We integrate remote patrol equipment. A waterworks operator wants to look over its walls and stores from a machine driven by radio, so we need a tracked unmanned ground vehicle with a lifting mast and a steerable sight.

1. Volume: 20 a year. The maker should have a general fabrication and machining shop, with outside suppliers for castings, mouldings, gears, springs, heat treatment, coating and electronics.
2. Ready for transport: at most 1,800 mm long, 1,200 mm wide, 1,500 mm high and 400 kg.
3. Line of sight at least 2.1 m above ground, reached within 30 s and held at any height. Allow for 5 kg of our instruments beside the sight.
4. The sight module is fixed: 2.6 kg, 24 V, 18 W, body 70 x 90 x 96 mm. It has a 92 mm objective, and two of 20 mm set 66 mm to either side and 30 mm lower.
5. The sight turns without end at 40 degrees/s or more, and tilts from 15 degrees down to 30 up at 10 degrees/s or more.
6. Driving: 1 m/s, 25 degree slopes, 150 mm kerbs, 140 mm clearance under the hull. Ground pressure at most 15 kPa, for lawns over buried pipes.
7. It must observe with the mast up on a 10 degree side slope and in 15 m/s wind.
8. 48 V supply, six hours of mixed driving and watching, and at most 3,500 W continuous draw. Our 48 V, 20 A chargers must refill it overnight.
9. It works outdoors in rain, dust and mud, and is driven by camera at night.
10. It stops and holds on a slope when the radio link or power fails, or when a bystander stops it by hand.
11. A blown main fuse must be changed on site without removing the mast. Low branches must not catch the folded mast. It carries our 2 kg extinguisher (110 mm diameter, 370 mm body) within reach.

---

**What walls, slopes and lawns ask for**

I plan on 300 kg, but the estimated pieces add up to about 340 kg. I therefore size for 345 kg with the instruments, or 3.4 kN. A 25 degree slope needs 3.4 x sin 25 = 1.44 kN, plus about 0.31 kN of rolling drag: 1.75 kN. The 15 kPa limit asks for 0.23 m² on the ground. Two tracks 180 mm wide with 780 mm between the first and last wheels give 0.28 m², or 12 kPa.

**Lifting a sight that must also fold low**

The mast's base stands at 674 mm, and the head adds about 250 mm above the mast's top. Under a 1,500 mm roof, that leaves about 575 mm for the folded mast.

A telescopic column would fit with three tubes and 150 mm overlaps. It needs closely fitted tubes and a nested drive, and the play of each overlap adds at the sight. A single hinged arm would swing the head, and its weight, more than a metre along the vehicle.

I choose a scissor of three stages, with 575 mm between end pivots. From 13 to 64 degrees it rises 3 x 575 x (sin 64 - sin 13) = 1,162 mm, taking the line of sight from 1,240 to 2,402 mm. Two stages with that rise need 862 mm arms, whose rear pins would overhang the tail when folded.

The inner arms of each stage are one bent 4 mm aluminium channel, which resists racking. The outer arms are 40 x 20 x 2 tube. Front ends are hinged; rear ends run on acetal rollers, in channels at the base and in stainless slot plates at the platform.

**Pushing the scissor**

The moving weight counts as (22 + 8) kg x 9.81 = 294 N at the top: platform, head and instruments, and half the scissor. Pushing the rear feet horizontally would take 3 x 294 / tan 13 = 3.8 kN at the start. Instead, two actuators push from the lower arms' rear shaft to the second channel frame. The top then moves at most 5.4 times as fast as the rods, so they need 1.6 kN together. Each is rated at 2.5 kN, so one can hold the mast if the other fails. Their screws are self-locking, and 260 mm at 10 mm/s takes 26 s.

The rod pin is 16 mm hardened stainless steel. It bears in two outer cheeks; two inner cheeks guide the actuator eyes.

**Two drives in a narrow hull**

The hull is 564 mm wide inside. Two drives across it, each with a 120 mm reducer and 243 mm of motor, brake and encoder, need 726 mm. Right-angle reducers turn the motors lengthwise, and the pair takes 240 mm.

Each 1.5 kW motor with a 30:1 reducer gives 130 N m, 250 at peak. At the track's 105 mm working radius, both sides pull 2.5 kN against the 1.75 kN needed. Turning on the spot needs about 0.7 kN a side: 0.7 x 3.4 x 780 / (4 x 876) = 0.53 kN of scrubbing, and 0.17 kN of drag. At 100 rpm and 11 pitches of 60 mm, speed is 1.1 m/s.

The sprocket overhangs, so its 35 mm shaft has its own housing with two 6207 bearings, and the reducer's hollow shaft floats on a key. Peak pull of 250 / 0.105 = 2.4 kN and two runs of track at 0.4 kN total 3.2 kN. At the outer bearing that bends the shaft by 3.2 kN x 71.5 mm = 229 N m, or 54 MPa.

**Keeping the track on and the wheels down**

Twin wheels run either side of the track's lugs. Four sprung arms a side let each wheel rise 34 mm. Middle springs give 28 N/mm x 19 mm = 530 N; end springs, which also bear the track's pull, give 53 x 16.5 = 875 N. The idler sits 292 mm up to meet kerbs. A spring of about 750 N inside the track beam pushes it forward.

**A hull that carries tracks and sheds water**

The hull is welded from 3 mm steel. Aluminium would save mass, but the welds that carry the tracks would become its softest places. Above the tracks it steps out to 724 mm to take the electronics. A folded aluminium cover with sloped ends closes it on foam. The 42 kg battery lies low in front, against the drives behind.

A tube guard stands ahead of the mast. The folded head reaches 1,339 mm, so a guard low enough to look over, at 1,163 mm, would leave the upper 176 mm open to branches. The guard's top is therefore at 1,358 mm. Its upper tubes lean out at 30 degrees, which keeps them about 40 mm clear of the head as it turns with its flap open. With the mast down the sight looks out under the top rail, and the guard hides some of its view.

**Scanning without end**

A slip ring under a hollow pan shaft carries power and data. Both axes use worm gear motors behind 72:18 spur gears, and the worms hold against wind.

- Pan has 6.8 N m at 45 degrees/s. With 13 kg 50 mm off the axis, the 10 degree slope asks 128 N x 0.05 m x sin 10 = 1.1 N m; wind and starting add about 1 N m.
- Tilt has 13 N m at 15 degrees/s. A 13 kg head and payload, 50 mm out of balance, need 6.4 N m.

Absolute encoders on the output axes read past the gears' play. The head's underside rises at 35 degrees behind a knee, so its tail clears the platform when looking up.

**Supply, leads and stopping**

A 48 V, 100 Ah battery holds 4.8 kWh, or 800 W over six hours. Level driving takes about 0.34 kN x 1.1 m/s / 0.7 = 530 W, and electronics and lamps about 135 W. The mast's cable runs down the frames with two free loops and unplugs at the deck. Spring brakes hold 8 x 30 = 240 N m a side. The stop button opens the contactor's and brakes' circuits and disables the motor controllers.

**Making twenty a year**

Most structure is laser-cut and bent sheet or sawn tube, which need no dedicated tools. Wheels, hubs and housings are turned; swing arms are milled from plate. The gear cover is printed in nylon. Only the tyres, 20 to a robot, earn a mould. Tracks, gear motors, actuators, battery, controllers, radio and optics are bought.

**Building and opening it**

Hull first, then drives, arms and inner wheels. The track slides on with the idler drawn back, before the outer wheels and side plates. Electronics, cover, mast, head and guard follow. The main fuse sits behind a six-screw hatch in the tail.

**Check against the brief**

- Volume: met; most pieces need no dedicated tooling.
- Size: met. The body is 1,475 mm long, 1,500 with the idlers fully out, and about 1,650 over the folded mast's cable loop. Width is 1,065 mm and height 1,358 mm, over the guard.
- Mass: met at about 345 kg by estimate, above my 300 kg plan; to be weighed.
- Sight height and time: met, 2,402 mm in 26 s, and held at any height by the self-locking screws. The lift carries the extra 5 kg, but there is no prepared mounting for it: missed. Before release the head needs a bracket; its place, clear of the yoke and the guard at every tilt, with the instruments below the guard's top and within the 50 mm of imbalance, is to be worked out.
- Sight module: it fits. The two small windows are open to 22 mm in front of 20 mm objectives; 18 mm would pass only 18² / 20² = 81% of the light. The seats of their glasses leave 2.2 mm of metal beside the hood's screw holes. The openings end 17 mm ahead of the objectives, so the full beam passes up to 3.4 degrees off the middle; the view beyond that is to be tested. The module's field angles must be asked of the buyer, and the openings flared if they are wider.
- Pan and tilt: met, 45 and 15 degrees/s, -20 to +35 degrees. Some clearances around the head are only about 5 mm and need checking on the first build.
- Speed, clearance and ground pressure: met, 1.1 m/s, 160 mm at rest and 12 kPa on average. With every spring at its stop the clearance is 126 mm; whether the 140 mm must hold there too is to be asked of the buyer, and would take longer bump posts.
- Slope: pull met; balance to be tested. Kerb: to be tested.
- Mast up: balance met; with the centre of mass near 0.6 m, a 10 degree slope shifts it 106 mm of the 438 available. Even on a solid wall 1.5 m long and 2.5 m high, a 15 m/s wind would add only 0.14 kPa x 1.3 x 3.75 m² x 1.25 m / 3.4 kN = 250 mm. Picture steadiness in wind is to be tested.
- Power: 1.75 kN x 1.1 m/s / 0.7 + 135 W = 2.9 kW on the 25 degree slope. At full rating it is 3.47 kW with motors at 90% efficiency, before the controllers' losses, so their current limits must be set to keep within 3,500 W; to be tested. Six hours: to be tested. Charging: met, about 5 h.
- Weather and night driving: to be tested.
- Stopping by hand or on a power failure, and brake hold: met; the brakes close without current and hold 2 x 240 / 0.105 = 4.6 kN against the slope's 1.44 kN. Link-loss stop: needs a time limit in the computer; to be tested.
- Fuse and extinguisher: met. Branches: missed. The guard's top is 1,358 - 1,339 = 19 mm above the folded head's, but a thin branch can still spring back behind the front rail or come in below it. Before release the guard needs upright bars between its front rails and the head needs a guide over it that rises with the mast; neither is in the model yet.

The model doesn't have the bracket for the instruments yet.

The main trade-off is the battery: changing it means removing guard, mast and the one-piece cover.

design.py (build123d, millimetres) builds the pieces and their assembly, and ends with product, the parts list, where each made piece names the folder of its shop programs. Its other words: bodies: what moves as one, the first standing still; joins: how the copies of a body hold; joints: a tree, each at 0 in the pose drawn; stops: copies that meet at the end of a range; loops: pins that close a linkage; couples: gears, screws, belts and cables; followers: pushed along until they touch; rolls: how it runs on the floor; springs: their two ends; cables: drawn only; order: each copy with the way it comes from, and how far; show: about six seconds of the product at work; along: threaded on before the wire is fixed; yearly: how many are made in a year; spec: the ratings, loads, sizes and flows of such a product; drives: what moves each axis; tools: tool points with their payload. Part 1 of 4:

FILE: design.py
"""Tracked observation robot with a three-stage scissor mast and a pan and tilt sight. X across, Y to the rear, Z up."""

import math
from collections import defaultdict

from build123d import *


UP, DOWN, LEFT, RIGHT, FRONT, REAR = (0, 0, 1), (0, 0, -1), (1, 0, 0), (-1, 0, 0), (0, -1, 0), (0, 1, 0)
SIDES = (1, -1)
PITCH = {3: 0.5, 4: 0.7, 5: 0.8, 6: 1, 8: 1.25, 10: 1.5, 12: 1.75}
CLEAR = {3: 3.4, 4: 4.5, 5: 5.5, 6: 6.6, 8: 9, 10: 11, 12: 13.5}
CLINCH_HOLE, STANDOFF_HOLE = {4: 5.4, 5: 6.4, 6: 8.7}, 4.2
RIVET_HOLE, RIVET_NUTS = {6: 9, 8: 11, 10: 13}, {6: (4, 13), 8: (6, 16), 10: (6, 18)}  # where the thread starts and ends
STRETCH = 0.6  # rubber boots and rings are this much smaller than their seats
EDGE_BREAK = 0.3  # on long pieces, which are brushed; small ones are tumbled
NOTCH_EDGE = 10  # shorter edges lie inside narrow bend reliefs
RELIEF_REACH = 6  # round a corner where bends and a seam meet

# Hull
HULL_T, HULL_R = 3, 4  # sheet, inner bend radius
HULL_X, SPONSON_X, SPONSON_Z = 285, 362, 455
NOSE_Y, NOSE_TOP = -562, 552
TAIL_Y, TAIL_TOP = 780, 578
FLOOR_Z, CHIN_Z, CHIN_RUN = 160, 232, 90
RIM_Y, RIM_KNEE = (-360, 577), (731, 600)  # the sides' top edge follows the cover
RIM_GAP, SEAL_W, SEAL_T = 3.5, 8, 5  # foam between rim and cover
DECK_BEAM, DECK_BEAM_T, DECK_BEAM_Y = 40, 3, (-150, 540)
FLOOR_BAR, FLOOR_BAR_Y = (40, 20, 2), (-395, -265)  # the rear strap stays 37 clear of the battery's terminals
HULL_RIB, BATTERY_STOP_L = (40, 20, 3), 200
SKIRT_SCREWS = [(-125, 494), (437, 494)]
TAIL_HATCH, TAIL_HATCH_Z, TAIL_OPENING, TAIL_HATCH_SCREWS = (324, 124, 3), 306, (280, 80), (304, 104)  # gives way to the main fuse
HATCH_SPACER = (5.3, 10, RIM_GAP)  # one on each screw sets the squeeze of the hatch's foam gasket
FUSE_BRACKET_W, FUSE_Y = 120, 680

# Cover: the corners of its inner face
COVER_T, COVER_R, LASHING_EYE = 3, 4, 10
DECK_Z, SKIRT_X, SKIRT_Z = 634, 415, 480
DECK_FRONT, DECK_SIDE_Y, DECK_REAR = (339, -447), (-180, 420), (335, 665)
BROW = (369, -586, 540)  # lower corner of the front facet
CHEEK_Y, STERN_Y, STERN_Z = -485, 800, 573
DECK_TOP = DECK_Z + COVER_T

# Nose fittings
LAMP_X, LAMP_Z, LAMP_D, LAMP_L, LAMP_INSERT, LAMP_SCREWS, LAMP_FLANGE_T = 207, 469, 90, 36, 80, 84, 4
VISOR_T, VISOR_L, VISOR_SLANT = 3, 22, 22
CAMERA_Z, FRAME_W, FRAME_H, FRAME_T, FRAME_RISE = 343, 190, 148, 6, 20
FRAME_SCREWS, CAMERA_SCREWS, WINDOW = (174, 132), (84, 64), (128, 92)
PANE, GASKET_REBATE = (142, 106, 4), (158, 119)
MICROPHONE_Z, MICROPHONE_SCREWS = 483, [(-10, 450), (10, 450)]

# Running gear
TRACK_X, TRACK_W, BELT_T, TREAD_H, TRACK_LINKS = 438, 180, 12, 16, 51
LUG_W, LUG_H, LUG_ROOT, LUG_TIP = 44, 20, 30, 10  # drive lugs
WHEEL_D, TYRE_T, WHEEL_W, WHEEL_GAP, WHEEL_WEB = 160, 10, 45, 68, 9
WHEEL_Z = WHEEL_D / 2 + BELT_T + TREAD_H
WHEEL_Y = [-305 + 260 * k for k in range(4)]
IDLER = (-560, 292)
ROLLER, ROLLER_D = (280, 349), 90
SPROCKET, SPROCKET_D, SPROCKET_TEETH = (595, 299), 198, 11
ARM_RUN, ARM_DROP, ARM_W, ARM_SWING, ARM_DROOP, PIVOT_D = 130, 82, 40, 14, 4, 25  # trailing arms
PIVOTS = [(y - ARM_RUN, WHEEL_Z + ARM_DROP) for y in WHEEL_Y]
SEAT, REBOUND, REBOUND_BOLT_L = (90, -30), (-32, 30), 60  # the seats of spring and rebound bolt, from the pivot
COILS = {  # outside, wire, active coils, free length
    "Suspension spring": (44, 6, 8.5, 126),  # 28 N/mm, 540 N: a middle wheel's share of the weight
    "End spring": (46, 7, 7.5, 123.5),  # 53 N/mm, 880 N: the first and last wheel bear the track's pull too
    "Idler spring": (38, 5, 13, 182),  # 13 N/mm, 760 N: 410 N in the track, and 240 N with all wheels at their buffers
}
BUFFER_D, BUFFER_H, BUFFER_STUD, BUMP_POST_L = 30, 20, 16, 63
BEAM, BEAM_T, BEAM_R, BEAM_Y = 50, 4, 8, (-490, 460)  # track frame: tube to EN 10219, its seam dressed inside
BEAM_X, BEAM_Z = TRACK_X, IDLER[1]
SPRING_L = BEAM_Z - BEAM / 2 - PIVOTS[0][1] - SEAT[1]
OUTRIGGER, OUTRIGGER_T, OUTRIGGER_Y = 40, 3, (-310, 215)
PLATE_X, PLATE_T = 522, 5
PLATE_POSTS, TIE_BAR = [(-320, 285), (440, 285)], (-420, 245)
PLATE_SLOT, PLATE_SLOT_Z, PLATE_SLOT_PITCH, PLATE_SLOT_ROWS = (42, 11), 278, 24, [(-292, 6), (-55, 12), (362, 3)]  # each row: its first slot and their number
SLIDE_W, SLIDE_EDGE, SLIDE_END, IDLER_SPRING_L, SPRING_SEAT_T, SPRING_PIN_D = 41.4, 3, -395, 125, 6, 12  # sprung tensioner
IDLER_TRAVEL, IDLER_RETRACT = [-24, 4], 12  # it takes up 44 of slack; the rear jack nut draws it back to fit the track
DOG_Y, DOG_D, DOG_SPIGOT, DOG_L, JACK_X, JACK_L, JACK_BLOCK, JACK_BLOCK_Y = -436, 22, 20, 36, 483, 100, (32, 16), -392
ROLLER_SCREWS, ROLLER_BLOCK_W = 76, 32
B6002, B6004, B6207 = (15, 32, 9), (20, 42, 12), (35, 72, 17)  # bore, outside, width
SEAT_PRESS = 0.02  # N7 seats for the outer rings

# Track drive, measured outward from the hull's side
DOUBLER, DOUBLER_T, DRIVE_PILOT, DRIVE_PCD, DRIVE_FLANGE_T = (170, 270, 30), 4, 85, 125, 14
DRIVE_BEARINGS, DRIVE_SEAL, DRIVE_HOUSING_END = (-5, 73), 92, 101
HUB_START, HUB_L, HUB_FLANGE_T, HUB_D, HUB_PCD = 107, 80, 12, 55, 88
TEETH_T, DRUM_FLOOR = 20, 24
REDUCER, REDUCER_W, MOTOR_D, MOTOR_L = 150, 120, 110, 170
DRIVE_SHAFT_END, SEAL_LAND_D, OUTPUT_FLOAT = -90, 50, 1.5  # the reducer's hollow shaft floats on its key, clear of the shoulder
REDUCER_SEAT_D, BEARING_SEAT_D, HUB_SEAT_D = 29.98, 35.01, 34.96  # g6, k5 and f7
DRIVE_KEYS = {"hub": (10, 8, 50, 5, 147), "reducer": (8, 7, 50, 4, -52)}  # DIN 6885: width, height, length, depth, middle

# Battery and electronics
BATTERY, BATTERY_Y, TERMINAL, TERMINAL_AT = (480, 270, 235), -310, (22, 14), (80, 113)
BATTERY_Z = FLOOR_Z + HULL_T + FLOOR_BAR[1]
STRAP_T, STRAP_W, STRAP_SCREW_X, PAD_T, PAD_SQUEEZE = 2, 40, BATTERY[0] / 2 + 16, 4, 0.8
TRAY_X, TRAY_Y, TRAY_T, ISOLATOR_H = 345, (-110, 500), 3, 20
TRAY_Z = SPONSON_Z + HULL_T + ISOLATOR_H + TRAY_T
ISOLATORS = [(s * 322, y) for s in SIDES for y in (-70, 460)]
UNITS = {  # length, width, height, places on the tray
    "Motor controller": (170, 110, 50, [(185, 400), (-185, 400)]),
    "Contactor": (60, 60, 70, [(0, 420)]),
    "Precharger": (80, 50, 35, [(0, 310)]),
    "Converter 24 V": (160, 98, 38, [(-220, 200)]),
    "Converter 12 V": (110, 74, 32, [(-220, 50)]),
    "Computer": (180, 130, 55, [(215, 170)]),
    "Radio": (120, 80, 30, [(215, -20)]),
}
MAIN_FUSE = (80, 36, 35)
BOARD, BOARD_SCREWS, BOARD_POST, HULL_BOARD = (100, 76, 1.6), (92, 68), 9, (0, 130)
STOP_BUTTON, ISOLATOR_SWITCH, CHARGE_SOCKET, VENT = (-200, 722), (-120, 400), (120, 400), (0, 420)
SUPPLY_FUSE, MAST_FUSE, CHARGE_FUSE = (-190, 400), (-245, 400), (55, 400)
DECK_SOCKETS, ANTENNA, ANTENNA_L = [(x, -40) for x in (-44, 0, 44)], (285, 632), 625
SOCKET_D, SOCKET_BUSH, SOCKET_H, PLUG_RISE, PLUG_REACH = 27, 10, 15, 44, 34  # the mast and the head unplug

# Guard
TUBE_D, TUBE_T, RAIL_R, COPE = 32, 2, 64, 5
LEG_X, LEG_Y, RAIL_Y, MID_RAIL_Z = 216, (-419, -90), (-500, -64), 905
HORN_RISE, HORN_R, HORN_ANGLE, HORN_RUN = 68, 150, 30, 340  # the top rail stands above the folded head, and clear of it as it turns
TOP_RAIL_X = LEG_X + HORN_R * (1 - math.cos(math.radians(HORN_ANGLE))) + HORN_RUN * math.sin(math.radians(HORN_ANGLE))
TOP_RAIL_Z = MID_RAIL_Z + HORN_RISE + HORN_R * math.sin(math.radians(HORN_ANGLE)) + HORN_RUN * math.cos(math.radians(HORN_ANGLE))
FOOT_D, FOOT_T, FOOT_PCD = (84, 56), 5, 64  # the foot is an oval with two screws

# Lift
BASE_Z, BASE_T, BASE_X, BASE_Y, POST_X = 674, 4, 275, (-170, 600), 256
CHANNEL, CHANNEL_X, CHANNEL_Y = (50, 25, 3), 159, (-122, 700)
LINK_L, LINK_ANGLE, STAGES = 575, 55, 3
LIFT_Y, LIFT_Z = 95, BASE_Z + CHANNEL[0] / 2
SPREAD, STAGE_H = LINK_L * math.cos(math.radians(LINK_ANGLE)), LINK_L * math.sin(math.radians(LINK_ANGLE))
TOP_Z = LIFT_Z + STAGES * STAGE_H
LADDER_X, LADDER_T, LADDER_R, LADDER_WEB, LADDER_END, WINDOW_X = 105, 4, 6, 20, 20, 60
LADDER_WINDOWS = [((85, 258), (322, 535)), ((62, 320), (362, 535)), ((34, 260), (325, 535))]
RUNG, RUNG_L, RUNG_Y, RUNG_SCREWS = (40, 16), 190, (42, 341), (-78, -8, 8, 78)  # under the middle ladder's rungs, to carry the actuators' cheeks
LINK, LINK_T, LINK_X, LINK_END = (20, 40), 2, 106.5, 12
LINK_OUT = LINK_X + LINK[0]
SHAFT_D, SPIGOT_D, WASHER_T, SHOULDER_L = 16, 12, 1.6, 20
SHAFT_BAR, SHAFT_ROUGH_D = 17, 16.4  # the hardened shafts' bar, and their size in the quench
BLOCK_SCREWS = 44
ACTUATOR_X, EYE_W, ROD_PIN, CHEEK_T = 41, 36, (165, 67), 5
ACTUATOR_IN, ACTUATOR_STROKE = 475, 260
EXTINGUISHER, EXTINGUISHER_D, EXTINGUISHER_L, EXTINGUISHER_STRAPS = (228, 195, 738), 110, 370, (100, 270)

# Platform, measured from its front pivot
PLATFORM_X, PLATFORM_T, PLATFORM_FLOOR, PLATFORM_FRONT = 143, 4, -97, -279
SLOT_Y, SLOT_W, SLOT_PLATE_T = (232, 582), 20.4, 3
SLOT_SCREWS = [(240, -22), (415, -22), (575, -22)]
PLATFORM_TIE, CROSS_TUBE, CROSS_TUBE_AT = (598, 0), 50, (-60, -58)
HEAD_Y, TILT_Z = 160, 2265  # to clear cheeks and ladder in every pose

# Pan and tilt drives, measured from the pan deck
PAN_Z, PAN_DECK_X = TOP_Z - 10, 60
PAN_BODY_D, PAN_FLANGE, PAN_DEPTH, PAN_PCD, MOTOR_PLATE_PCD, PAN_PILOT = 62, (90, 8), 44, 78, 54, (46, 2.5)
TURRET_Z, TURRET_PCD, MOTOR_PLATE_T = 28, 46, 3
MODULE, GEAR_TEETH, PINION_TEETH, GEAR_W, GEAR_HUB, PINION_HUB = 1.25, 72, 18, 10, 10, 6
BACKLASH, MOTOR_FLAT, MOTOR_BOSS = 0.08, 3, 13
GEAR_CENTRES = MODULE * (GEAR_TEETH + PINION_TEETH) / 2
GEAR_KEY = (6, 6, 14, 3.5)  # DIN 6885: width, height, length, depth
WORM_SCREWS = [(x, y) for x in (-35, 13) for y in (-15, 15)]
GEAR_COVER_H, GEAR_COVER_SCREWS, ENCODER_POT_H, SLIP_RING_PCD = 25, [(-47, 27), (47, 27), (0, -56)], 40, 42
PAN_ENCODER, SLIP_RING_BODY, WIRE_WAY, ROTOR_SLEEVE = (50, 12), (32, 58), 10, (14, 10)
SOCKET_PORT, GLAND_PORT = (18.5, 14, 20, 11, 1.5), (14.5, 12, 16, 9, 1.5)  # drill and its depth; thread, its depth and its pitch

# Head, measured from the tilt axis
TILT_RANGE = [-20, 35]  # free at every pan angle and every height of the mast
YOKE_X, YOKE_T, YOKE_HEM, TRUNNION_PCD, TRUNNION_T, GLAND_FLANGE_T = 90, 4, -112, 32, 6, 12
O_RING, O_RING_GROOVE, O_RING_Z = (16, 2), (16.6, 2.8), -11.4  # seals each trunnion in its bush
HEAD_X, HEAD_EDGE, HEAD_SIDE_T, HEAD_SHEET, HEAD_HALF, HEAD_FRONT, HEAD_REAR = 88, 1.2, 8, 3, 52, -105, 237
HEAD_KNEE, HEAD_SLOPE = 126, TILT_RANGE[1]  # behind the knee the underside rises, and lies level when the sight looks fully up
HEAD_SCREW_X, HEAD_SCREW_Y, SLOPE_SCREW_Y, HOOD_SCREW_Z = HEAD_X - HEAD_SIDE_T / 2, (-80, 70, 205), (25, 110), 36
SIDE_PLUGS = [(132, 24), (222, 36)]
HOOD_X, HOOD_Z, HOOD_FRONT, HOOD_DEPTH, HOOD_WALL = 96, (-65, 80), -177, 50, 6
LENS_D, RANGER_AT, DAY_AT, RANGER_D, GLASS_T = 94, (66, -30), (-66, -30), 22, 4  # each opening is 2 wider than its objective
APERTURES = {"Sight window": ((0, 0), LENS_D), "Ranger window": (RANGER_AT, RANGER_D), "Day window": (DAY_AT, RANGER_D)}
FLAP_PIVOT, FLAP_L, FLAP_T, LUG_SCREWS = (-188, 90), 145, 2, [(-165, 58), (-145, 58)]
DISC_SPRING, DISC_SQUEEZE = (10, 5.2, 0.5, 0.75), 0.19  # DIN 2093: outside, inside, thickness, free height; 325 N give the flap 1.2 N m of friction
SIGHT_SCREWS = [(x, y) for x in (-27, 27) for y in (-45, 15)]
HEAD_BOARD, ENCODER_BOX, HEAD_VENT = (-41, 66), (-34, 76), (-62, -15)  # the board lies on the slope
TILT_MOTOR_X, TILT_ENCODER, TILT_ENCODER_PCD, MAGNET = 47.5, (30, 10), 22, (6, 3)
TILT_BRACKET_BOLTS = [(TILT_MOTOR_X + 14, y) for y in (76, 112)]  # behind the pinion, where a driver reaches them


# ---------------------------------------------------------------- sketching aids


def at(point, way=UP, x=None):
    """A place whose Z points along way."""
    way = Vector(way)
    return Location(Plane(point, x or ((0, 1, 0) if abs(way.X) > 0.9 else (1, 0, 0)), way))


def polar(d, count, start=45):
    return [(d / 2 * math.cos(math.radians(a)), d / 2 * math.sin(math.radians(a))) for a in (start + 360 * k / count for k in range(count))]


def corners(w, h):
    return [(i * w / 2, j * h / 2) for i in SIDES for j in SIDES]


def outline(*points):
    """A face through corners (x, y), (x, y, radius) or (x, y, -chamfer)."""
    spans = []
    for before, here, after in zip(points[-1:] + points[:-1], points, points[1:] + points[:1]):
        p, size = Vector(here[:2]), here[2] if len(here) > 2 else 0
        u, v = (Vector(before[:2]) - p).normalized(), (Vector(after[:2]) - p).normalized()
        half = math.radians(u.get_angle(v)) / 2
        back = size / math.tan(half) if size > 0 else -size
        crown = p + (u + v).normalized() * (size / math.sin(half) - size) if size > 0 else None
        spans.append((p + u * back, crown, p + v * back))
    edges = []
    for (start, crown, end), following in zip(spans, spans[1:] + spans[:1]):
        if (end - start).length > 1e-6:
            edges.append(Edge.make_line(start, end) if crown is None else Edge.make_three_point_arc(start, crown, end))
        if (following[0] - end).length > 1e-6:
            edges.append(Edge.make_line(end, following[0]))
    face = Face(Wire(edges))
    return face if face.normal_at().Z > 0 else Face(Wire([e.reversed() for e in edges[::-1]]))


def strip(path, t, r):
    """The section of a bent sheet that lies to the left of path."""
    points = [Vector(p) for p in path]
    ways = [(b - a).normalized() for a, b in zip(points, points[1:])]
    near, far = [], []
    for p, u, v in zip(points, ways[:1] + ways, ways + ways[-1:]):
        turn, q = u.cross(v).Z, p + Vector(-u.Y - v.Y, u.X + v.X) * (t / (1 + u.dot(v)))
        radii = (0, 0) if abs(turn) < 1e-9 else (r + t, r) if turn > 0 else (r, r + t)
        near.append((p.X, p.Y, radii[0]))
        far.append((q.X, q.Y, radii[1]))
    return outline(*near, *far[::-1])


def flanged(panels, normal, t, r, inset=0.0, relief=0.0):
    """Panels and bends of a folded sheet. Each panel hangs on the first earlier one with which it shares an edge; other shared edges are seams."""
    panels = [[Vector(p) for p in panel] for panel in panels]
    normals, trims, bends = [Vector(normal)], [[] for _ in panels], []

    def inward(k, a, b):
        ring = panels[k]
        area = sum((p.cross(q) for p, q in zip(ring, ring[1:] + ring[:1])), Vector())
        forward = ring[(ring.index(a) + 1) % len(ring)] == b
        return area.cross(b - a if forward else a - b).normalized()

    for k, panel in enumerate(panels[1:], 1):
        shared = [(j, a, b) for j in range(k) for a, b in zip(panel, panel[1:] + panel[:1]) if a in panels[j] and b in panels[j]]
        j, a, b = shared[0]
        u, v, along = -inward(j, a, b), inward(k, a, b), (b - a).normalized()
        angle, axis, n = u.get_angle(v), u.cross(v), normals[j]
        normals.append(n.rotate(Axis((0, 0, 0), axis), angle))
        radius = r if v.dot(n) < 0 else r + t
        setback = radius * math.tan(math.radians(angle / 2))
        p, q = a - u * setback + along * inset, b - u * setback - along * inset
        section = Face(Wire.make_polygon([p, q, q + n * t, p + n * t]))
        bends.append(Solid.revolve(section, angle, Axis(p + n * math.copysign(radius, v.dot(n)), axis)))
        for i in (j, k):
            trims[i].append((a - along * relief, b + along * relief, inward(i, a, b), setback))
            if inset:
                trims[i] += [(end - way * relief, end + way * inset, inward(i, a, b), setback + t / 4) for end, way in ((a, along), (b, -along))]
        for j, a, b in shared[1:]:
            for i in (j, k):
                trims[i].append((a, b, inward(i, a, b), 0.3))
    plates = []
    for panel, n, cuts in zip(panels, normals, trims):
        face = Face(Wire.make_polygon(panel))
        for a, b, way, depth in cuts:
            face = face.cut(Face(Wire.make_polygon([a - way, b - way, b + way * depth, a + way * depth]))).faces().sort_by(SortBy.AREA)[-1]
        plates.append(Solid.extrude(face, n * t))
    return plates + bends


def break_edges(sheet, size, shortest=NOTCH_EDGE, eye=0):
    """Chamfers the cut edges on both faces of the sheet being built; of its round holes, only those of the eye's diameter. Size 0 leaves it as the laser does."""
    if not size:
        return
    faces, sides, edges = sheet.faces(), defaultdict(list), []
    for face in faces:
        for edge in face.edges():
            sides[edge].append(face)
    largest = max(face.area for face in faces)
    skin = [face for face in faces if face.area > 0.9 * largest]
    for face in skin:
        for edge in face.edges():
            other = next(side for side in sides[edge] if side != face)
            if face.normal_at(edge @ 0.5).dot(other.normal_at(edge @ 0.5)) > 0.999:
                if other not in skin:
                    skin.append(other)
            elif edge.length > shortest and (not edge.is_closed or abs(edge.length - math.pi * eye) < 0.01):
                edges.append(edge)
    cramped = [edge @ 0.5 for edge in edges if edge.length < size]  # where a seam runs into a bend, the relief has no room for it
    chamfer([edge for edge in edges if all((edge @ 0.5 - spot).length > RELIEF_REACH for spot in cramped)], size)


def holes(points, way, d, depth):
    """Drills that enter at points and run along way."""
    return [Solid.make_cylinder(d / 2, depth, Plane(p, z_dir=way)) for p in points]


def lying(spots, z, y0=0):
    return [(x, y + y0, z) for x, y in spots]


def tapped(points, way, d, depth):
    """Blind threads, drilled three pitches deeper."""
    return holes(points, way, d, depth) + holes([Vector(p) + Vector(way) * depth for p in points], way, round(d - PITCH[d] + 0.01, 1), 3 * PITCH[d])


def port(z, sizes):
    """A fine thread down the Z axis."""
    return holes([(0, 0, z)], DOWN, *sizes[:2]) + holes([(0, 0, z)], DOWN, *sizes[2:4])


def ring(outer, inner, z0, z1, edge=0.0):
    """Half section of a ring with chamfered corners."""
    return Plane.XZ * outline((inner / 2, z0, -edge * bool(inner)), (outer / 2, z0, -edge), (outer / 2, z1, -edge), (inner / 2, z1, -edge * bool(inner)))


def half_section(*points):
    """Half section through (diameter, z) or (diameter, z, -chamfer)."""
    return Plane.XZ * outline(*[(p[0] / 2, *p[1:]) for p in points])


def tube_section(w, h, wall, r):
    inner = outline(*[(x, y, max(r - wall, 0)) for x, y in ((w / 2 - wall, h / 2 - wall), (wall - w / 2, h / 2 - wall), (wall - w / 2, wall - h / 2), (w / 2 - wall, wall - h / 2))])
    return Face(outline((w / 2, h / 2, r), (-w / 2, h / 2, r), (-w / 2, -h / 2, r), (w / 2, -h / 2, r)).outer_wire(), [inner.outer_wire()])


def involute(teeth):
    """A 20 degree spur gear with a tooth on +X."""
    pitch = MODULE * teeth / 2
    base, root, tip = pitch * math.cos(math.radians(20)), pitch - 1.25 * MODULE, pitch + MODULE
    roll = lambda r: math.tan(math.acos(min(base / r, 1))) - math.acos(min(base / r, 1))
    half = lambda r: (math.pi * MODULE / 2 - BACKLASH) / (2 * pitch) + roll(pitch) - roll(r)
    spot = lambda r, a: Vector(r * math.cos(a), r * math.sin(a))
    start, edges = max(base, root), []
    for k in range(teeth):
        a, b = 2 * math.pi * k / teeth, 2 * math.pi * (k + 1) / teeth
        for side in SIDES:
            edges.append(Edge.make_three_point_arc(*[spot(r, a + side * half(r)) for r in (start, (start + tip) / 2, tip)]))
            if start > root:
                edges.append(Edge.make_line(spot(root, a + side * half(root)), spot(start, a + side * half(start))))
        edges.append(Edge.make_line(spot(tip, a - half(tip)), spot(tip, a + half(tip))))
        edges.append(Edge.make_line(spot(root, a + half(root)), spot(root, b - half(root))))
    return Face(Wire(edges))


def keyseat(key, d, z):
    """The cutter's room for a key on the +X side of a shaft."""
    w, _, length, depth = key[:4]
    slot = outline(*[(x, y, w / 2) for x, y in ((length / 2, w / 2), (-length / 2, w / 2), (-length / 2, -w / 2), (length / 2, -w / 2))])
    return Solid.extrude(Plane((d / 2 - depth, 0, z), UP, LEFT) * slot, (d, 0, 0))


def keyway(key, d, z0, z1):
    """The broach's room for that key in a hub."""
    w, h, _, depth = key[:4]
    return Solid.make_box(d / 2 + h - depth + 0.3, w, z1 - z0, Plane((0, -w / 2, z0)))


# ---------------------------------------------------------------- hull and cover

DRIVE_BOLTS = [(SPROCKET[0] + y, SPROCKET[1] + z) for y, z in polar(DRIVE_PCD, 4)]
LAMPS = [(s * LAMP_X, LAMP_Z) for s in SIDES]
LAMP_BOLTS = [(x + u, z + v) for x, z in LAMPS for u, v in corners(LAMP_SCREWS, LAMP_SCREWS)]
FRAME_BOLTS = [(x, CAMERA_Z + z) for x, z in corners(*FRAME_SCREWS)]
CAMERA_BOLTS = [(x, CAMERA_Z + z) for x, z in corners(*CAMERA_SCREWS)]
HATCH_BOLTS = [(k * TAIL_HATCH_SCREWS[0] / 2, s * TAIL_HATCH_SCREWS[1] / 2) for k in (-1, 0, 1) for s in SIDES]
POSTS = [(s * POST_X, y) for s in SIDES for y in DECK_BEAM_Y]
BELLY = [(NOSE_Y, NOSE_TOP), (NOSE_Y, CHIN_Z), (NOSE_Y + CHIN_RUN, FLOOR_Z), (TAIL_Y - CHIN_RUN, FLOOR_Z), (TAIL_Y, CHIN_Z), (TAIL_Y, TAIL_TOP)]
STERN_SLOPE = (DECK_Z - STERN_Z) / (STERN_Y - DECK_REAR[1])
STERN_WAY = Vector(0, STERN_SLOPE, 1).normalized()
STOP_AT = Vector(*STOP_BUTTON, DECK_Z - STERN_SLOPE * (STOP_BUTTON[1] - DECK_REAR[1])) + STERN_WAY * COVER_T


def foot_screws(y):
    return [(s * LEG_X + u * FOOT_PCD / 2, y) for s in SIDES for u in SIDES]


def make_belly(edge=EDGE_BREAK):
    """Nose, floor and tail in one sheet."""
    nose, tail = lambda spots: [(x, NOSE_Y, z) for x, z in spots], lambda spots: [(x, TAIL_Y, z) for x, z in spots]
    with BuildPart() as belly:
        extrude(Plane.YZ * strip(BELLY, HULL_T, HULL_R), SPONSON_X, both=True)
        with Locations(*[(s * (HULL_X + 50), 0, 0) for s in SIDES]):
            Box(100, 4 * TAIL_Y, 2 * SPONSON_Z, mode=Mode.SUBTRACT)  # room for the tracks
        for spots, d in ((LAMPS, 20), (LAMP_BOLTS, CLINCH_HOLE[6]), (FRAME_BOLTS, CLINCH_HOLE[5]), ([(0, CAMERA_Z)], 78), (CAMERA_BOLTS, CLEAR[4]), ([(0, MICROPHONE_Z)], 14), (MICROPHONE_SCREWS, CLEAR[4])):
            add(holes(nose(spots), REAR, d, HULL_T), mode=Mode.SUBTRACT)
        for spot, d in ((ISOLATOR_SWITCH, 22.3), (SUPPLY_FUSE, 22.3), (MAST_FUSE, 22.3), (CHARGE_FUSE, 22.3), (CHARGE_SOCKET, 24.3), (VENT, 12.3)):
            add(holes(tail([spot]), FRONT, d, HULL_T), mode=Mode.SUBTRACT)
        with BuildSketch(Plane(at((0, TAIL_Y, TAIL_HATCH_Z), FRONT))):
            RectangleRounded(*TAIL_OPENING, 12)
            with Locations(*HATCH_BOLTS):
                Circle(CLINCH_HOLE[5] / 2)
        extrude(amount=HULL_T, mode=Mode.SUBTRACT)
        break_edges(belly, edge)
    return belly.part


def hatch_sheet(t, hole, opening=None, edge=0):
    with BuildPart() as sheet:
        with BuildSketch():
            RectangleRounded(*TAIL_HATCH[:2], 10)
            with Locations(*HATCH_BOLTS):
                Circle(hole / 2, mode=Mode.SUBTRACT)
            if opening:
                RectangleRounded(*opening, 12, mode=Mode.SUBTRACT)
        extrude(amount=t)
        break_edges(sheet, edge)
    return sheet.part


def make_tail_hatch(edge=EDGE_BREAK):
    return hatch_sheet(TAIL_HATCH[2], CLEAR[5], edge=edge)


def make_hatch_gasket():
    """Soft closed-cell EPDM foam, ASTM D1056 2A1."""
    return hatch_sheet(SEAL_T, HATCH_SPACER[1], TAIL_OPENING)


def make_fuse_bracket():
    """Holds the main fuse behind the tail's hatch."""
    floor = FLOOR_Z + HULL_T
    with BuildPart() as bracket:
        extrude(Plane.YZ * strip([(FUSE_Y - 36, floor), (FUSE_Y, floor), (FUSE_Y, TAIL_HATCH_Z + 20)], HULL_T, HULL_R), FUSE_BRACKET_W / 2, both=True)
        with BuildSketch(Plane(at((0, FUSE_Y, TAIL_HATCH_Z), FRONT))):
            with Locations(*unit_screws(*MAIN_FUSE[:2])):
                Circle(CLINCH_HOLE[5] / 2)
            with Locations((0, -70)):
                RectangleRounded(60, 90, 15)
        extrude(amount=HULL_T, mode=Mode.SUBTRACT)
    return bracket.part


def hull_side(s):
    slant = HULL_T * math.tan(math.atan2(CHIN_Z - FLOOR_Z, CHIN_RUN) / 2), HULL_T * math.tan(math.atan2(CHIN_RUN, CHIN_Z - FLOOR_Z) / 2)
    front, rear, floor = NOSE_Y + HULL_T, TAIL_Y - HULL_T, FLOOR_Z + HULL_T
    with BuildPart() as side:
        extrude(Plane.XZ * strip([(HULL_X, FLOOR_Z), (HULL_X, SPONSON_Z), (SPONSON_X, SPONSON_Z), (SPONSON_X, DECK_Z)], HULL_T, HULL_R), TAIL_Y, both=True)
        extrude(Plane.YZ * outline(
            (front, NOSE_TOP + 2), (front, CHIN_Z + slant[1], HULL_R), (BELLY[2][0] + slant[0], floor, HULL_R), (BELLY[3][0] - slant[0], floor, HULL_R), (rear, CHIN_Z + slant[1], HULL_R),
            (rear, TAIL_TOP + 1.5), RIM_KNEE, (RIM_Y[1], DECK_Z - RIM_GAP), (RIM_Y[0], DECK_Z - RIM_GAP)), 2 * SPONSON_X, both=True, mode=Mode.INTERSECT)
        for spots, d in (([SPROCKET], DRIVE_PILOT + 1), (DRIVE_BOLTS, 12), (PIVOTS + [TIE_BAR], CLEAR[10])):
            add(holes([(HULL_X, y, z) for y, z in spots], RIGHT, d, HULL_T), mode=Mode.SUBTRACT)
        add(holes([(x, y, SPONSON_Z) for x, y in ISOLATORS if x > 0], UP, CLINCH_HOLE[6], HULL_T), mode=Mode.SUBTRACT)
        if s < 0:
            mirror(about=Plane.YZ, mode=Mode.REPLACE)
    return side.part


def make_left_hull_side():
    return hull_side(1)


def make_right_hull_side():
    return hull_side(-1)


def make_drive_doubler():
    """A channel from floor to sponson, whose flanges take the track's pull off the wall."""
    width, height, flange = DOUBLER
    with BuildPart() as doubler:
        extrude(Plane.XZ * strip([(-width / 2, flange), (-width / 2, 0), (width / 2, 0), (width / 2, flange)], DOUBLER_T, DOUBLER_T), height / 2, both=True)
        add(holes([(0, 0, 0)], UP, DRIVE_PILOT + 0.6, DOUBLER_T) + holes(lying(polar(DRIVE_PCD, 4), 0), UP, 12, DOUBLER_T), mode=Mode.SUBTRACT)
    return doubler.part


def make_deck_beam():
    with BuildPart() as beam:
        extrude(Plane.YZ * tube_section(DECK_BEAM, DECK_BEAM, DECK_BEAM_T, DECK_BEAM_T), SPONSON_X - HULL_T, both=True)
        add(holes([(s * POST_X, 0, DECK_BEAM / 2) for s in SIDES], DOWN, RIVET_HOLE[10], DECK_BEAM_T), mode=Mode.SUBTRACT)
    return beam.part


def make_floor_bar():
    w, h, t = FLOOR_BAR
    with BuildPart() as bar:
        extrude(Plane.YZ * tube_section(w, h, t, t), STRAP_SCREW_X + 12, both=True)
        add(holes([(s * STRAP_SCREW_X, 0, h / 2) for s in SIDES], DOWN, RIVET_HOLE[6], t), mode=Mode.SUBTRACT)
    return bar.part


def make_hull_rib():
    """Stands inside the wall behind an outrigger."""
    w, h, t = HULL_RIB
    with BuildPart() as rib:
        extrude(tube_section(h, w, t, t), SPONSON_Z - FLOOR_Z - HULL_T, UP)
    return rib.part


def make_battery_stop():
    w, h, t = FLOOR_BAR
    with BuildPart() as stop:
        extrude(Plane.YZ * tube_section(h, w, t, t), BATTERY_STOP_L / 2, both=True)
    return stop.part


def make_skirt_boss():
    length = SKIRT_X - SPONSON_X
    with BuildPart() as boss:
        revolve(half_section((0, 0), (20, 0), (20, length, -1), (0, length)), Axis.Z)
        add(tapped([(0, 0, length)], DOWN, 6, 14), mode=Mode.SUBTRACT)
    return boss.part


def height_on(plane, x, y):
    a, b, c = map(Vector, plane)
    n = (b - a).cross(c - a)
    return a.Z - (n.X * (x - a.X) + n.Y * (y - a.Y)) / n.Z


DECK_CORNERS = (*DECK_FRONT, DECK_Z), (SKIRT_X, DECK_SIDE_Y[0], DECK_Z), (SKIRT_X, DECK_SIDE_Y[1], DECK_Z), (*DECK_REAR, DECK_Z)
STERN = (390, STERN_Y, STERN_Z)


def make_rim_seal():
    """The foam under the cover's facets, all round the hull's rim."""
    a, b, c, d = DECK_CORNERS
    mirrored = lambda p: (-p[0], *p[1:])
    facets = [(a, b, c), (a, BROW, mirrored(a)), (d, STERN, mirrored(d)), (a, b, BROW), (c, d, STERN), tuple(map(mirrored, (a, b, BROW))), tuple(map(mirrored, (c, d, STERN)))]

    def below(sink):
        with BuildPart() as wall:
            with BuildSketch(Plane.XY.offset(SKIRT_Z)):
                with Locations((0, (NOSE_Y + TAIL_Y) / 2)):
                    Rectangle(2 * (SPONSON_X - HULL_T + SEAL_W), TAIL_Y - NOSE_Y - HULL_T + SEAL_W)
                    Rectangle(2 * (SPONSON_X - HULL_T), TAIL_Y - NOSE_Y - HULL_T - SEAL_W, mode=Mode.SUBTRACT)
            extrude(amount=DECK_TOP - SKIRT_Z)
            for p, q, r in (map(Vector, facet) for facet in facets):
                normal = (q - p).cross(r - p)
                split(bisect_by=Plane(p, z_dir=normal * normal.Z).offset(-sink), keep=Keep.BOTTOM)
        return wall.part

    upper, lower = below(0), below(SEAL_T)
    with BuildPart() as seal:
        add(upper)
        add(lower, mode=Mode.SUBTRACT)
    return seal.part


def make_cover(edge=EDGE_BREAK):
    """An eight-sided deck with its facets and skirts folded down; the seams are TIG welded."""
    (a, b, c, d), stern = DECK_CORNERS, STERN
    cheek = (SKIRT_X, CHEEK_Y, height_on((a, b, BROW), SKIRT_X, CHEEK_Y))
    quarter = (SKIRT_X, STERN_Y, height_on((c, d, stern), SKIRT_X, STERN_Y))
    chin = (0.7 * BROW[0] + 0.3 * cheek[0], 0.7 * BROW[1] + 0.3 * cheek[1], SKIRT_Z)
    low = lambda p: (p[0], p[1], SKIRT_Z)
    flip = lambda points: [(-x, y, z) for x, y, z in points]
    across = lambda points: points + flip(points[::-1])
    side = [[a, b, cheek, BROW], [c, d, stern, quarter], [b, c, quarter, low(quarter), low(cheek), cheek], [BROW, cheek, low(cheek), chin]]
    panels = [across([a, b, c, d]), across([a, BROW]), across([d, stern]), across([stern, quarter, low(quarter)]), *side, *map(flip, side)]
    with BuildPart() as cover:
        add(flanged(panels, UP, COVER_T, COVER_R, inset=5, relief=1))
        for spots, size in ((POSTS, 12), (foot_screws(LEG_Y[0]), CLINCH_HOLE[6]), (DECK_SOCKETS, 20.3), ([ANTENNA], 16.3)):
            add(holes([(x, y, DECK_Z) for x, y in spots], UP, size, COVER_T), mode=Mode.SUBTRACT)
        add(holes([STOP_AT], -STERN_WAY, 22.3, COVER_T), mode=Mode.SUBTRACT)
        for s in SIDES:
            add(holes([(s * SKIRT_X, y, z) for y, z in SKIRT_SCREWS], (s, 0, 0), 8, COVER_T), mode=Mode.SUBTRACT)
            eye, way = (Vector(BROW) + Vector(cheek)) / 2, Vector(s * (cheek[1] - BROW[1]), BROW[0] - cheek[0]).normalized()
            add(holes([(s * eye.X, eye.Y, SKIRT_SCREWS[0][1])], way, LASHING_EYE, COVER_T), mode=Mode.SUBTRACT)
        break_edges(cover, edge, shortest=0, eye=LASHING_EYE)
    return cover.part


def make_lamp_flange():
    with BuildPart() as flange:
        with BuildSketch():
            RectangleRounded(LAMP_SCREWS + 20, LAMP_SCREWS + 20, 10)
            Circle(LAMP_INSERT / 2 + 0.3, mode=Mode.SUBTRACT)
            with Locations(*corners(LAMP_SCREWS, LAMP_SCREWS)):
                Circle(CLEAR[6] / 2, mode=Mode.SUBTRACT)
        extrude(amount=LAMP_FLANGE_T)
    return flange.part


def make_lamp_barrel():
    bore = LAMP_INSERT + 0.2
    with BuildPart() as barrel:
        revolve(half_section((bore, 0, -0.5), (LAMP_D, 0), (LAMP_D, LAMP_L, -1.5), (bore - 6, LAMP_L, -1), (bore - 6, LAMP_L - 6), (bore, LAMP_L - 6)), Axis.Z)
    return barrel.part


def make_lamp_visor():
    """A slanted length of tube, longest at the top."""
    with BuildPart() as visor:
        revolve(ring(LAMP_D, LAMP_D - 2 * VISOR_T, 0, 2 * VISOR_L), Axis.Z)
        split(bisect_by=Plane(Location((0, 0, VISOR_L), (VISOR_SLANT, 0, 0))), keep=Keep.BOTTOM)
    return visor.part


def make_lamp():
    with BuildPart() as lamp:
        revolve(half_section((0, RIM_GAP), (LAMP_INSERT, RIM_GAP, -2), (LAMP_INSERT, 31), (70, 31), (24, 12), (12, 12), (8, 17), (0, 18)), Axis.Z)  # reflector round the LED
    return lamp.part


def make_lamp_cushion():
    """Holds the lamp against the barrel's lip, and seals the cable's hole."""
    with BuildPart() as cushion:
        with BuildSketch():
            Circle(LAMP_INSERT / 2 - 3)
            Circle(12, mode=Mode.SUBTRACT)
        extrude(amount=SEAL_T)
    return cushion.part


def make_frame_gasket():
    with BuildPart() as gasket:
        with BuildSketch():
            RectangleRounded(GASKET_REBATE[0] - 1, GASKET_REBATE[1] - 1, 7)
            RectangleRounded(PANE[0] + 2, PANE[1] + 2, 7, mode=Mode.SUBTRACT)
        extrude(amount=SEAL_T)
    return gasket.part


def make_lamp_lens():
    with BuildPart() as lens:
        revolve(half_section((0, 31), (LAMP_INSERT, 31), (LAMP_INSERT, LAMP_FLANGE_T + LAMP_L - 6, -0.5), (0, LAMP_FLANGE_T + LAMP_L - 6)), Axis.Z)
    return lens.part


def make_camera_frame():
    with BuildPart() as frame:
        with BuildSketch():
            RectangleRounded(FRAME_W, FRAME_H, 5)
            with Locations(*corners(*FRAME_SCREWS)):
                Circle(CLEAR[5] / 2, mode=Mode.SUBTRACT)
        extrude(amount=FRAME_T)
        with BuildSketch():
            RectangleRounded(WINDOW[0] + 32, WINDOW[1] + 28, 5)
        extrude(amount=FRAME_RISE)
        with BuildSketch():
            RectangleRounded(*WINDOW, 7)
        extrude(amount=FRAME_RISE, mode=Mode.SUBTRACT)
        with BuildSketch():  # rebate for the pane
            RectangleRounded(PANE[0] + 2, PANE[1] + 2, 7)
        extrude(amount=FRAME_RISE - 5, mode=Mode.SUBTRACT)
        with BuildSketch():
            RectangleRounded(*GASKET_REBATE, 7)
        extrude(amount=RIM_GAP, mode=Mode.SUBTRACT)
    return frame.part


def make_camera_pane():
    with BuildPart() as pane:
        with BuildSketch():
            RectangleRounded(*PANE[:2], 6)
        extrude(amount=PANE[2])
    return pane.part


def make_driving_camera():
    with BuildPart() as camera:
        with BuildSketch():
            RectangleRounded(100, 84, 8)
        extrude(amount=-75)
        revolve(half_section((0, 0), (76, 0), (76, 11, -1), (64, 11), (58, 6), (30, 8), (0, 9)), Axis.Z)  # lens
        add(holes([(x, y, 0) for x, y in corners(*CAMERA_SCREWS)], DOWN, 4, 10), mode=Mode.SUBTRACT)
    return camera.part


def make_microphone():
    drop = MICROPHONE_SCREWS[0][1] - MICROPHONE_Z
    with BuildPart() as microphone:
        with BuildSketch():
            with Locations((0, drop / 2 + 3)):
                RectangleRounded(34, 60, 4)
        extrude(amount=-20)
        add(holes([(0, 0, 0)], DOWN, 10, 3) + holes([(x, drop, 0) for x, _ in MICROPHONE_SCREWS], DOWN, 4, 10), mode=Mode.SUBTRACT)
    return microphone.part


# ---------------------------------------------------------------- running gear

TRACK_WHEELS = [(*IDLER, WHEEL_D / 2), (WHEEL_Y[0], WHEEL_Z, WHEEL_D / 2), (WHEEL_Y[-1], WHEEL_Z, WHEEL_D / 2), (*SPROCKET, SPROCKET_D / 2), (*ROLLER, ROLLER_D / 2)]


def run_angles():
    """The way that the track's outside looks on the run after each wheel."""
    angles = []
    for (y, z, r), (y2, z2, r2) in zip(TRACK_WHEELS, TRACK_WHEELS[1:] + TRACK_WHEELS[:1]):
        angles.append(math.atan2(z2 - z, y2 - y) - math.acos((r - r2) / math.hypot(y2 - y, z2 - z)))
    return angles


def track_line(out):
    """Arcs and runs that lie out from the track's inner face."""
    angles, edges = run_angles(), []
    spot = lambda w, a: Vector(w[0] + (w[2] + out) * math.cos(a), w[1] + (w[2] + out) * math.sin(a))
    for k, wheel in enumerate(TRACK_WHEELS):
        start, sweep = angles[k - 1], (angles[k] - angles[k - 1]) % math.tau
        edges.append(Edge.make_three_point_arc(*[spot(wheel, start + sweep * f) for f in (0, 0.5, 1)]))
        edges.append(Edge.make_line(spot(wheel, angles[k]), spot(TRACK_WHEELS[(k + 1) % len(TRACK_WHEELS)], angles[k])))
    return edges


def track_stations(shift):
    """A place at each pitch along the cords, Y along the track and Z outward; one lies at the rear of the sprocket."""
    edges, places = track_line(BELT_T / 2), []
    lengths = [e.length for e in edges]
    first = sum(lengths[:6]) + (-run_angles()[2] % math.tau) * (SPROCKET_D + BELT_T) / 2
    for n in range(TRACK_LINKS):
        s, k = (first + (n + shift) * sum(lengths) / TRACK_LINKS) % sum(lengths), 0
        while s > lengths[k]:
            s, k = s - lengths[k], k + 1
        p, way = edges[k].position_at(s / lengths[k]), edges[k].tangent_at(s / lengths[k])
        places.append(at((0, p.X, p.Y), (0, way.Y, -way.X)))
    return places


def make_track():
    """Rubber track 180 x 60 x 51 with staggered tread bars."""
    half, top = TRACK_W / 2, BELT_T / 2 + TREAD_H
    bar = lambda s, z, w: Wire.make_polygon([(s * x, y, z) for x, y in ((half, -w), (half, w), (34, w), (18, w - 8), (4, w - 8), (4, -w + 2), (34, -w))])
    with BuildPart() as track:
        extrude(Plane.YZ * Face(Wire(track_line(BELT_T)), [Wire(track_line(0))]), half, both=True)
        lug = Solid.extrude(Plane.YZ.offset(-LUG_W / 2) * outline((-LUG_ROOT / 2, -3), (-LUG_TIP / 2, -BELT_T / 2 - LUG_H), (LUG_TIP / 2, -BELT_T / 2 - LUG_H), (LUG_ROOT / 2, -3)), (LUG_W, 0, 0))
        blocks = [place * lug for place in track_stations(0)]
        for s, shift in zip(SIDES, (0, 0.5)):
            block = Solid.make_loft([bar(s, 2, 20), bar(s, top, 14)], ruled=True)
            blocks += [place * block for place in track_stations(shift)]
        add(blocks)
        split(bisect_by=Plane.XY)
    return track.part


def wheel(d, bore, nose, reach):
    """A dished wheel; its hub's nose stands on z = 0."""
    back = WHEEL_GAP / 2 - reach
    face = back + WHEEL_W
    with BuildPart() as disc:
        revolve(half_section(
            (bore, 0, -0.5), (nose, 0), (nose, 4), (nose + 14, 4), (nose + 24, back), (d, back, -1), (d, face, -1), (d - 10, face, -1),
            (d - 14, back + WHEEL_WEB + 4), (d * 0.66, back + WHEEL_WEB + 2), (d * 0.58, back + WHEEL_WEB), (bore, back + WHEEL_WEB, -0.5)), Axis.Z)
    return disc.part


def make_road_wheel():
    return wheel(WHEEL_D - 2 * TYRE_T, B6004[0], 26, ARM_W / 2)


def make_carrier_roller():
    return wheel(ROLLER_D, B6002[0], 20, ROLLER_BLOCK_W / 2)


def make_tyre():
    """Vulcanised onto the wheel's blasted rim and round its chamfers."""
    rim = WHEEL_D - 2 * TYRE_T
    with BuildPart() as tyre:
        revolve(half_section((rim - 2, 0), (WHEEL_D, 0, 2), (WHEEL_D, WHEEL_W, 2), (rim - 2, WHEEL_W), (rim, WHEEL_W - 1), (rim, 1)), Axis.Z)
    return tyre.part


AXLE_END = WHEEL_GAP / 2 + WHEEL_WEB  # the wheels' hub faces, from the track's middle


def axle(bearing, width, collar, screw):
    d, shoulder, end = bearing[0], width / 2 - bearing[2], AXLE_END - 0.5
    side = [(d - 0.04, end, -1), (d - 0.04, width / 2 + 0.5), (d + 0.01, width / 2 - 0.5), (d + 0.01, shoulder), (collar, shoulder)]
    with BuildPart() as shaft:
        revolve(half_section((0, end), *side, *[(p[0], -p[1], *p[2:]) for p in side[::-1]], (0, -end)), Axis.Z)
        for s in SIDES:
            add(tapped([(0, 0, s * end)], (0, 0, -s), screw, 20), mode=Mode.SUBTRACT)
    return shaft.part


def make_wheel_axle():
    return axle(B6004, ARM_W, 25, 10)


def make_roller_axle():
    return axle(B6002, ROLLER_BLOCK_W, 19, 8)


def bearing_seats(bearing, width):
    """The bore for two bearings, one from each face, with a shoulder between them."""
    d, w = bearing[1] - SEAT_PRESS, bearing[2]
    side = [(d + 1, width / 2), (d, width / 2 - 0.5), (d, width / 2 - w), (d - 6, width / 2 - w)]
    return Solid.revolve(half_section((0, width / 2), *side, *[(p, -z) for p, z in side[::-1]], (0, -width / 2)), 360, Axis.Z)


def make_swing_arm():
    """Lies in XY with the pivot at the origin."""
    with BuildPart() as arm:
        with BuildSketch() as flat:
            Circle(21)
            with Locations((ARM_RUN, -ARM_DROP)):
                Circle(29)
            add(outline((0, 19), (-8, -14), (ARM_RUN - 16, -ARM_DROP - 16), (ARM_RUN - 2, -ARM_DROP), (SEAT[0] + 26, SEAT[1], 3), (SEAT[0] - 30, SEAT[1], 10)))
            add(outline((0, 8), (0, 19), (REBOUND[0] + 14, REBOUND[1], 10), (REBOUND[0] - 11, REBOUND[1], 2), (REBOUND[0] - 11, 8, 4)))  # tail for the rebound bolt
            fillet([v for v in flat.vertices() if abs(math.hypot(v.X, v.Y) - 21) < 0.01 and abs(v.Y) > 0.1 or abs(math.hypot(v.X - ARM_RUN, v.Y + ARM_DROP) - 29) < 0.01 and abs(v.Y + ARM_DROP) > 1], 10)
        extrude(amount=ARM_W / 2, both=True)
        Hole(23 / 2)  # H7 for the pivot bushes
        with Locations((ARM_RUN, -ARM_DROP)):
            add(bearing_seats(B6004, ARM_W), mode=Mode.SUBTRACT)
        add(tapped([(*SEAT, 0)], FRONT, 8, BUFFER_STUD + 3) + holes([(*REBOUND, 0)], FRONT, 10, REBOUND[1] - 5), mode=Mode.SUBTRACT)  # M8 and M10
    return arm.part


SLIDE_SEAT = (*B6004[:2], B6004[2] + (SLIDE_W - ARM_W) / 2)  # sunk, so that the bearings stand as far apart as in an arm


def make_idler_slide():
    """Lies in XY with the idler's axis at the origin; its tail slides in the track beam."""
    tail, half = SLIDE_END - IDLER[0], SLIDE_W / 2
    with BuildPart() as slide:
        extrude(outline((-29, -29, 29), (22, -29, 20), (42, -half, 20), (tail, -half, 4), (tail, half, 4), (42, half, 20), (22, 29, 20), (-29, 29, 29)), half, both=True)
        chamfer([edge for face in slide.faces().filter_by(Plane.XY) for edge in face.edges()], SLIDE_EDGE)  # clears the tube's corners
        add(bearing_seats(SLIDE_SEAT, SLIDE_W), mode=Mode.SUBTRACT)
        with Locations((DOG_Y - IDLER[0], 0)):
            Hole(DOG_SPIGOT / 2)
    return slide.part


def make_idler_dog():
    """Stands out of the slide through the beam's slot, and carries the jack stud."""
    with BuildPart() as dog:
        revolve(half_section((0, -ARM_W), (DOG_SPIGOT + 0.04, -ARM_W, -1), (DOG_SPIGOT + 0.04, 0), (DOG_D, 0), (DOG_D, DOG_L, -0.5), (0, DOG_L)), Axis.Z)
        add(holes([(-DOG_D / 2, 0, JACK_X - TRACK_X - SLIDE_W / 2)], LEFT, 10, DOG_D), mode=Mode.SUBTRACT)  # M10
    return dog.part


def make_idler_spring_seat():
    outer, wire = COILS["Idler spring"][:2]
    bore, spigot = BEAM - 2 * BEAM_T, outer - 2 * wire - 1
    with BuildPart() as seat:
        revolve(half_section((0, -SPRING_SEAT_T), (bore - 1, -SPRING_SEAT_T, -1), (bore - 1, 0, -0.5), (spigot, 0), (spigot, 10, -2), (0, 10)), Axis.Z)
    return seat.part


def make_idler_spring_pin():
    with BuildPart() as pin:
        Cylinder(SPRING_PIN_D / 2, BEAM)
    return pin.part


def make_bump_post():
    """Hangs under the beam, centres the spring, and meets the arm's buffer."""
    with BuildPart() as post:
        revolve(half_section((0, 0), (BUFFER_D, 0), (BUFFER_D, 8, -1.5), (18, 8), (18, BUMP_POST_L, -1), (0, BUMP_POST_L)), Axis.Z)
    return post.part


def make_roller_block():
    foot = BEAM_Z + BEAM / 2 - ROLLER[1]
    side = [(ROLLER_SCREWS / 2 + 11, foot), (ROLLER_SCREWS / 2 + 11, foot + 12, 2), (21, foot + 12, 9), (21, 21, 21)]
    with BuildPart() as block:
        extrude(outline(*side, *[(-p[0], *p[1:]) for p in side[::-1]]), ROLLER_BLOCK_W / 2, both=True)
        add(bearing_seats(B6002, ROLLER_BLOCK_W), mode=Mode.SUBTRACT)
        add(holes([(s * ROLLER_SCREWS / 2, foot, 0) for s in SIDES], REAR, CLEAR[8], 21), mode=Mode.SUBTRACT)
    return block.part


DOG_SLOT_Y, DOG_SLOT_W = (DOG_Y + IDLER_TRAVEL[0] - 1, DOG_Y + IDLER_RETRACT + 1), DOG_D + 1
SPRING_PIN_Y = SLIDE_END + IDLER_SPRING_L + SPRING_SEAT_T + SPRING_PIN_D / 2

def track_beam(s):
    with BuildPart() as beam:
        extrude(Plane.XZ.offset(-BEAM_Y[1]) * tube_section(BEAM, BEAM, BEAM_T, BEAM_R), BEAM_Y[1] - BEAM_Y[0], FRONT)
        add(holes([(-BEAM / 2, SPRING_PIN_Y, 0)], LEFT, SPRING_PIN_D, BEAM), mode=Mode.SUBTRACT)
        add(holes([(0, ROLLER[0] + u * ROLLER_SCREWS / 2, BEAM / 2) for u in SIDES], DOWN, RIVET_HOLE[8], BEAM_T), mode=Mode.SUBTRACT)
        with BuildSketch(Plane.YZ.offset(s * (BEAM - BEAM_T) / 2)):  # the idler's dog runs in this
            with Locations((sum(DOG_SLOT_Y) / 2, 0)):
                SlotCenterToCenter(DOG_SLOT_Y[1] - DOG_SLOT_Y[0], DOG_SLOT_W)
        extrude(amount=BEAM_T / 2, both=True, mode=Mode.SUBTRACT)
    return beam.part


def make_left_track_beam():
    return track_beam(1)


def make_right_track_beam():
    return track_beam(-1)


def make_outrigger():
    with BuildPart() as tube:
        extrude(tube_section(OUTRIGGER, OUTRIGGER, OUTRIGGER_T, OUTRIGGER_T), BEAM_X - BEAM / 2 - HULL_X, UP)
    return tube.part


def make_jack_block():
    """A fork on the beam's outer face, against which the jack nuts end the idler's travel."""
    size, t = JACK_BLOCK
    with BuildPart() as block:
        with BuildSketch():
            add(outline((0, -size / 2), (size, -size / 2, 4), (size, size / 2, 4), (0, size / 2)))
            with Locations((size, 0)):
                SlotCenterToCenter(2 * (size - JACK_X + BEAM_X + BEAM / 2), CLEAR[10] + 1, mode=Mode.SUBTRACT)
        extrude(amount=t / 2, both=True)
    return block.part


def spacer_bar(d, length, screw, ends):
    with BuildPart() as bar:
        revolve(ring(d, 0, 0, length, 0.5), Axis.Z)
        add(tapped([(0, 0, length)], DOWN, screw, 2 * screw), mode=Mode.SUBTRACT)
        if ends == 2:
            add(tapped([(0, 0, 0)], UP, screw, 2 * screw), mode=Mode.SUBTRACT)
    return bar.part


def make_plate_post():
    return spacer_bar(22, PLATE_X - BEAM_X - BEAM / 2, 10, 1)


def make_tie_bar():
    return spacer_bar(20, PLATE_X - HULL_X, 10, 2)


PIVOT_SHOULDER = TRACK_X - ARM_W / 2 - 1.7  # 0.2 clear of the bush's flange


def make_arm_pivot():
    shoulder, end = PIVOT_SHOULDER - HULL_X, 2 * TRACK_X - PIVOT_SHOULDER - HULL_X
    with BuildPart() as pivot:
        revolve(half_section((0, 0), (PIVOT_D, 0, -0.5), (PIVOT_D, shoulder, -0.5), (19.96, shoulder), (19.96, end, -1), (0, end)), Axis.Z)
        add(tapped([(0, 0, 0)], UP, 10, 20) + tapped([(0, 0, end)], DOWN, 10, 20), mode=Mode.SUBTRACT)
    return pivot.part


def make_pivot_sleeve():
    with BuildPart() as sleeve:
        revolve(ring(PIVOT_D, CLEAR[10], 0, PLATE_X - 2 * TRACK_X + PIVOT_SHOULDER, 0.5), Axis.Z)
    return sleeve.part


def coil(name, length):
    outer, wire = COILS[name][:2]
    with BuildPart() as spring:
        revolve(ring(outer, outer - 2 * wire, 0, length), Axis.Z)
    return spring.part


def make_suspension_spring():
    return coil("Suspension spring", SPRING_L)


def make_end_spring():
    return coil("End spring", SPRING_L)


def make_idler_spring():
    return coil("Idler spring", IDLER_SPRING_L)


def make_side_plate(edge=EDGE_BREAK):
    """Lies in XY as seen from the left, scalloped over the road wheels."""
    with BuildPart() as plate:
        with BuildSketch() as flat:
            add(outline((-478, 166, 18), (-478, 272, 25), (-350, 326, 40), (535, 336, 25), (578, 205, 15), (WHEEL_Y[-1], 205), (WHEEL_Y[-1], 135), (WHEEL_Y[0], 135), (WHEEL_Y[0], 166)))
            with Locations(*[(y, WHEEL_Z - 15) for y in WHEEL_Y]):
                Circle(108, mode=Mode.SUBTRACT)
            with Locations(ROLLER):
                Circle(ROLLER_D / 2 + 7, mode=Mode.SUBTRACT)
            fillet([v for v in flat.vertices() if abs(v.Y - 135) < 0.01 or abs(v.X - ROLLER[0]) < 60 and v.Y > 320], 14)
            with Locations(*PIVOTS, *PLATE_POSTS, TIE_BAR):
                Circle(CLEAR[10] / 2 + 0.5, mode=Mode.SUBTRACT)
            with Locations(*[(y, 158) for y, _ in PIVOTS[1:]]):
                Circle(4, mode=Mode.SUBTRACT)
            with Locations(*[(first + k * PLATE_SLOT_PITCH, PLATE_SLOT_Z) for first, count in PLATE_SLOT_ROWS for k in range(count)]):
                SlotOverall(*PLATE_SLOT, rotation=90, mode=Mode.SUBTRACT)
        extrude(amount=PLATE_T)
        break_edges(plate, edge)
    return plate.part


# ---------------------------------------------------------------- track drive


def make_drive_housing():
    d, w = B6207[1] - SEAT_PRESS, B6207[2]
    start, flange, end = DRIVE_BEARINGS[0] - 2, DOUBLER_T + DRIVE_FLANGE_T, DRIVE_HOUSING_END
    with BuildPart() as housing:
        revolve(half_section(
            (d, start, -0.5), (DRIVE_PILOT - 0.04, start, -1), (DRIVE_PILOT - 0.04, DOUBLER_T), (150, DOUBLER_T, -0.5), (150, flange, -1), (100, flange), (92, flange + 6), (92, end, -1),
            (d, end, -0.8), (d, DRIVE_BEARINGS[1]), (64, DRIVE_BEARINGS[1]), (64, DRIVE_BEARINGS[0] + w), (d, DRIVE_BEARINGS[0] + w)), Axis.Z)
        with Locations(*polar(DRIVE_PCD, 4)):
            Hole(CLEAR[10] / 2)
    return housing.part


DRIVE_SHOULDER, DRIVE_COLLAR = -10, DRIVE_BEARINGS[1] + B6207[2]


def drive_shaft(stock=0):
    """stock is what the grinder takes off the diameter of each seat."""
    clip, start, end = DRIVE_BEARINGS[0], DRIVE_SHAFT_END, HUB_START + HUB_L - 1
    reducer, bearing, land, hub = (d + stock for d in (REDUCER_SEAT_D, BEARING_SEAT_D, SEAL_LAND_D, HUB_SEAT_D))
    lead_in = lambda size: -size - stock / 2
    with BuildPart() as shaft:
        revolve(half_section(
            (0, start), (reducer, start, lead_in(1)), (reducer, DRIVE_SHOULDER), (bearing, DRIVE_SHOULDER, lead_in(0.8)), (bearing, clip - 1.6), (33, clip - 1.6), (33, clip), (bearing, clip),
            (bearing, DRIVE_COLLAR), (land, DRIVE_COLLAR, lead_in(1.5)), (land, HUB_START, lead_in(0.5)), (hub, HUB_START), (hub, end, lead_in(1)), (0, end)), Axis.Z)
        add([keyseat(DRIVE_KEYS["hub"], 35, DRIVE_KEYS["hub"][4]), keyseat(DRIVE_KEYS["reducer"], 30, DRIVE_KEYS["reducer"][4])], mode=Mode.SUBTRACT)
        add(tapped([(0, 0, end)], DOWN, 12, 26), mode=Mode.SUBTRACT)
    return shaft.part


def make_drive_shaft():
    """Its two bearings alone locate it; the seal's land is hardened, and all four seats are ground after it."""
    return drive_shaft()
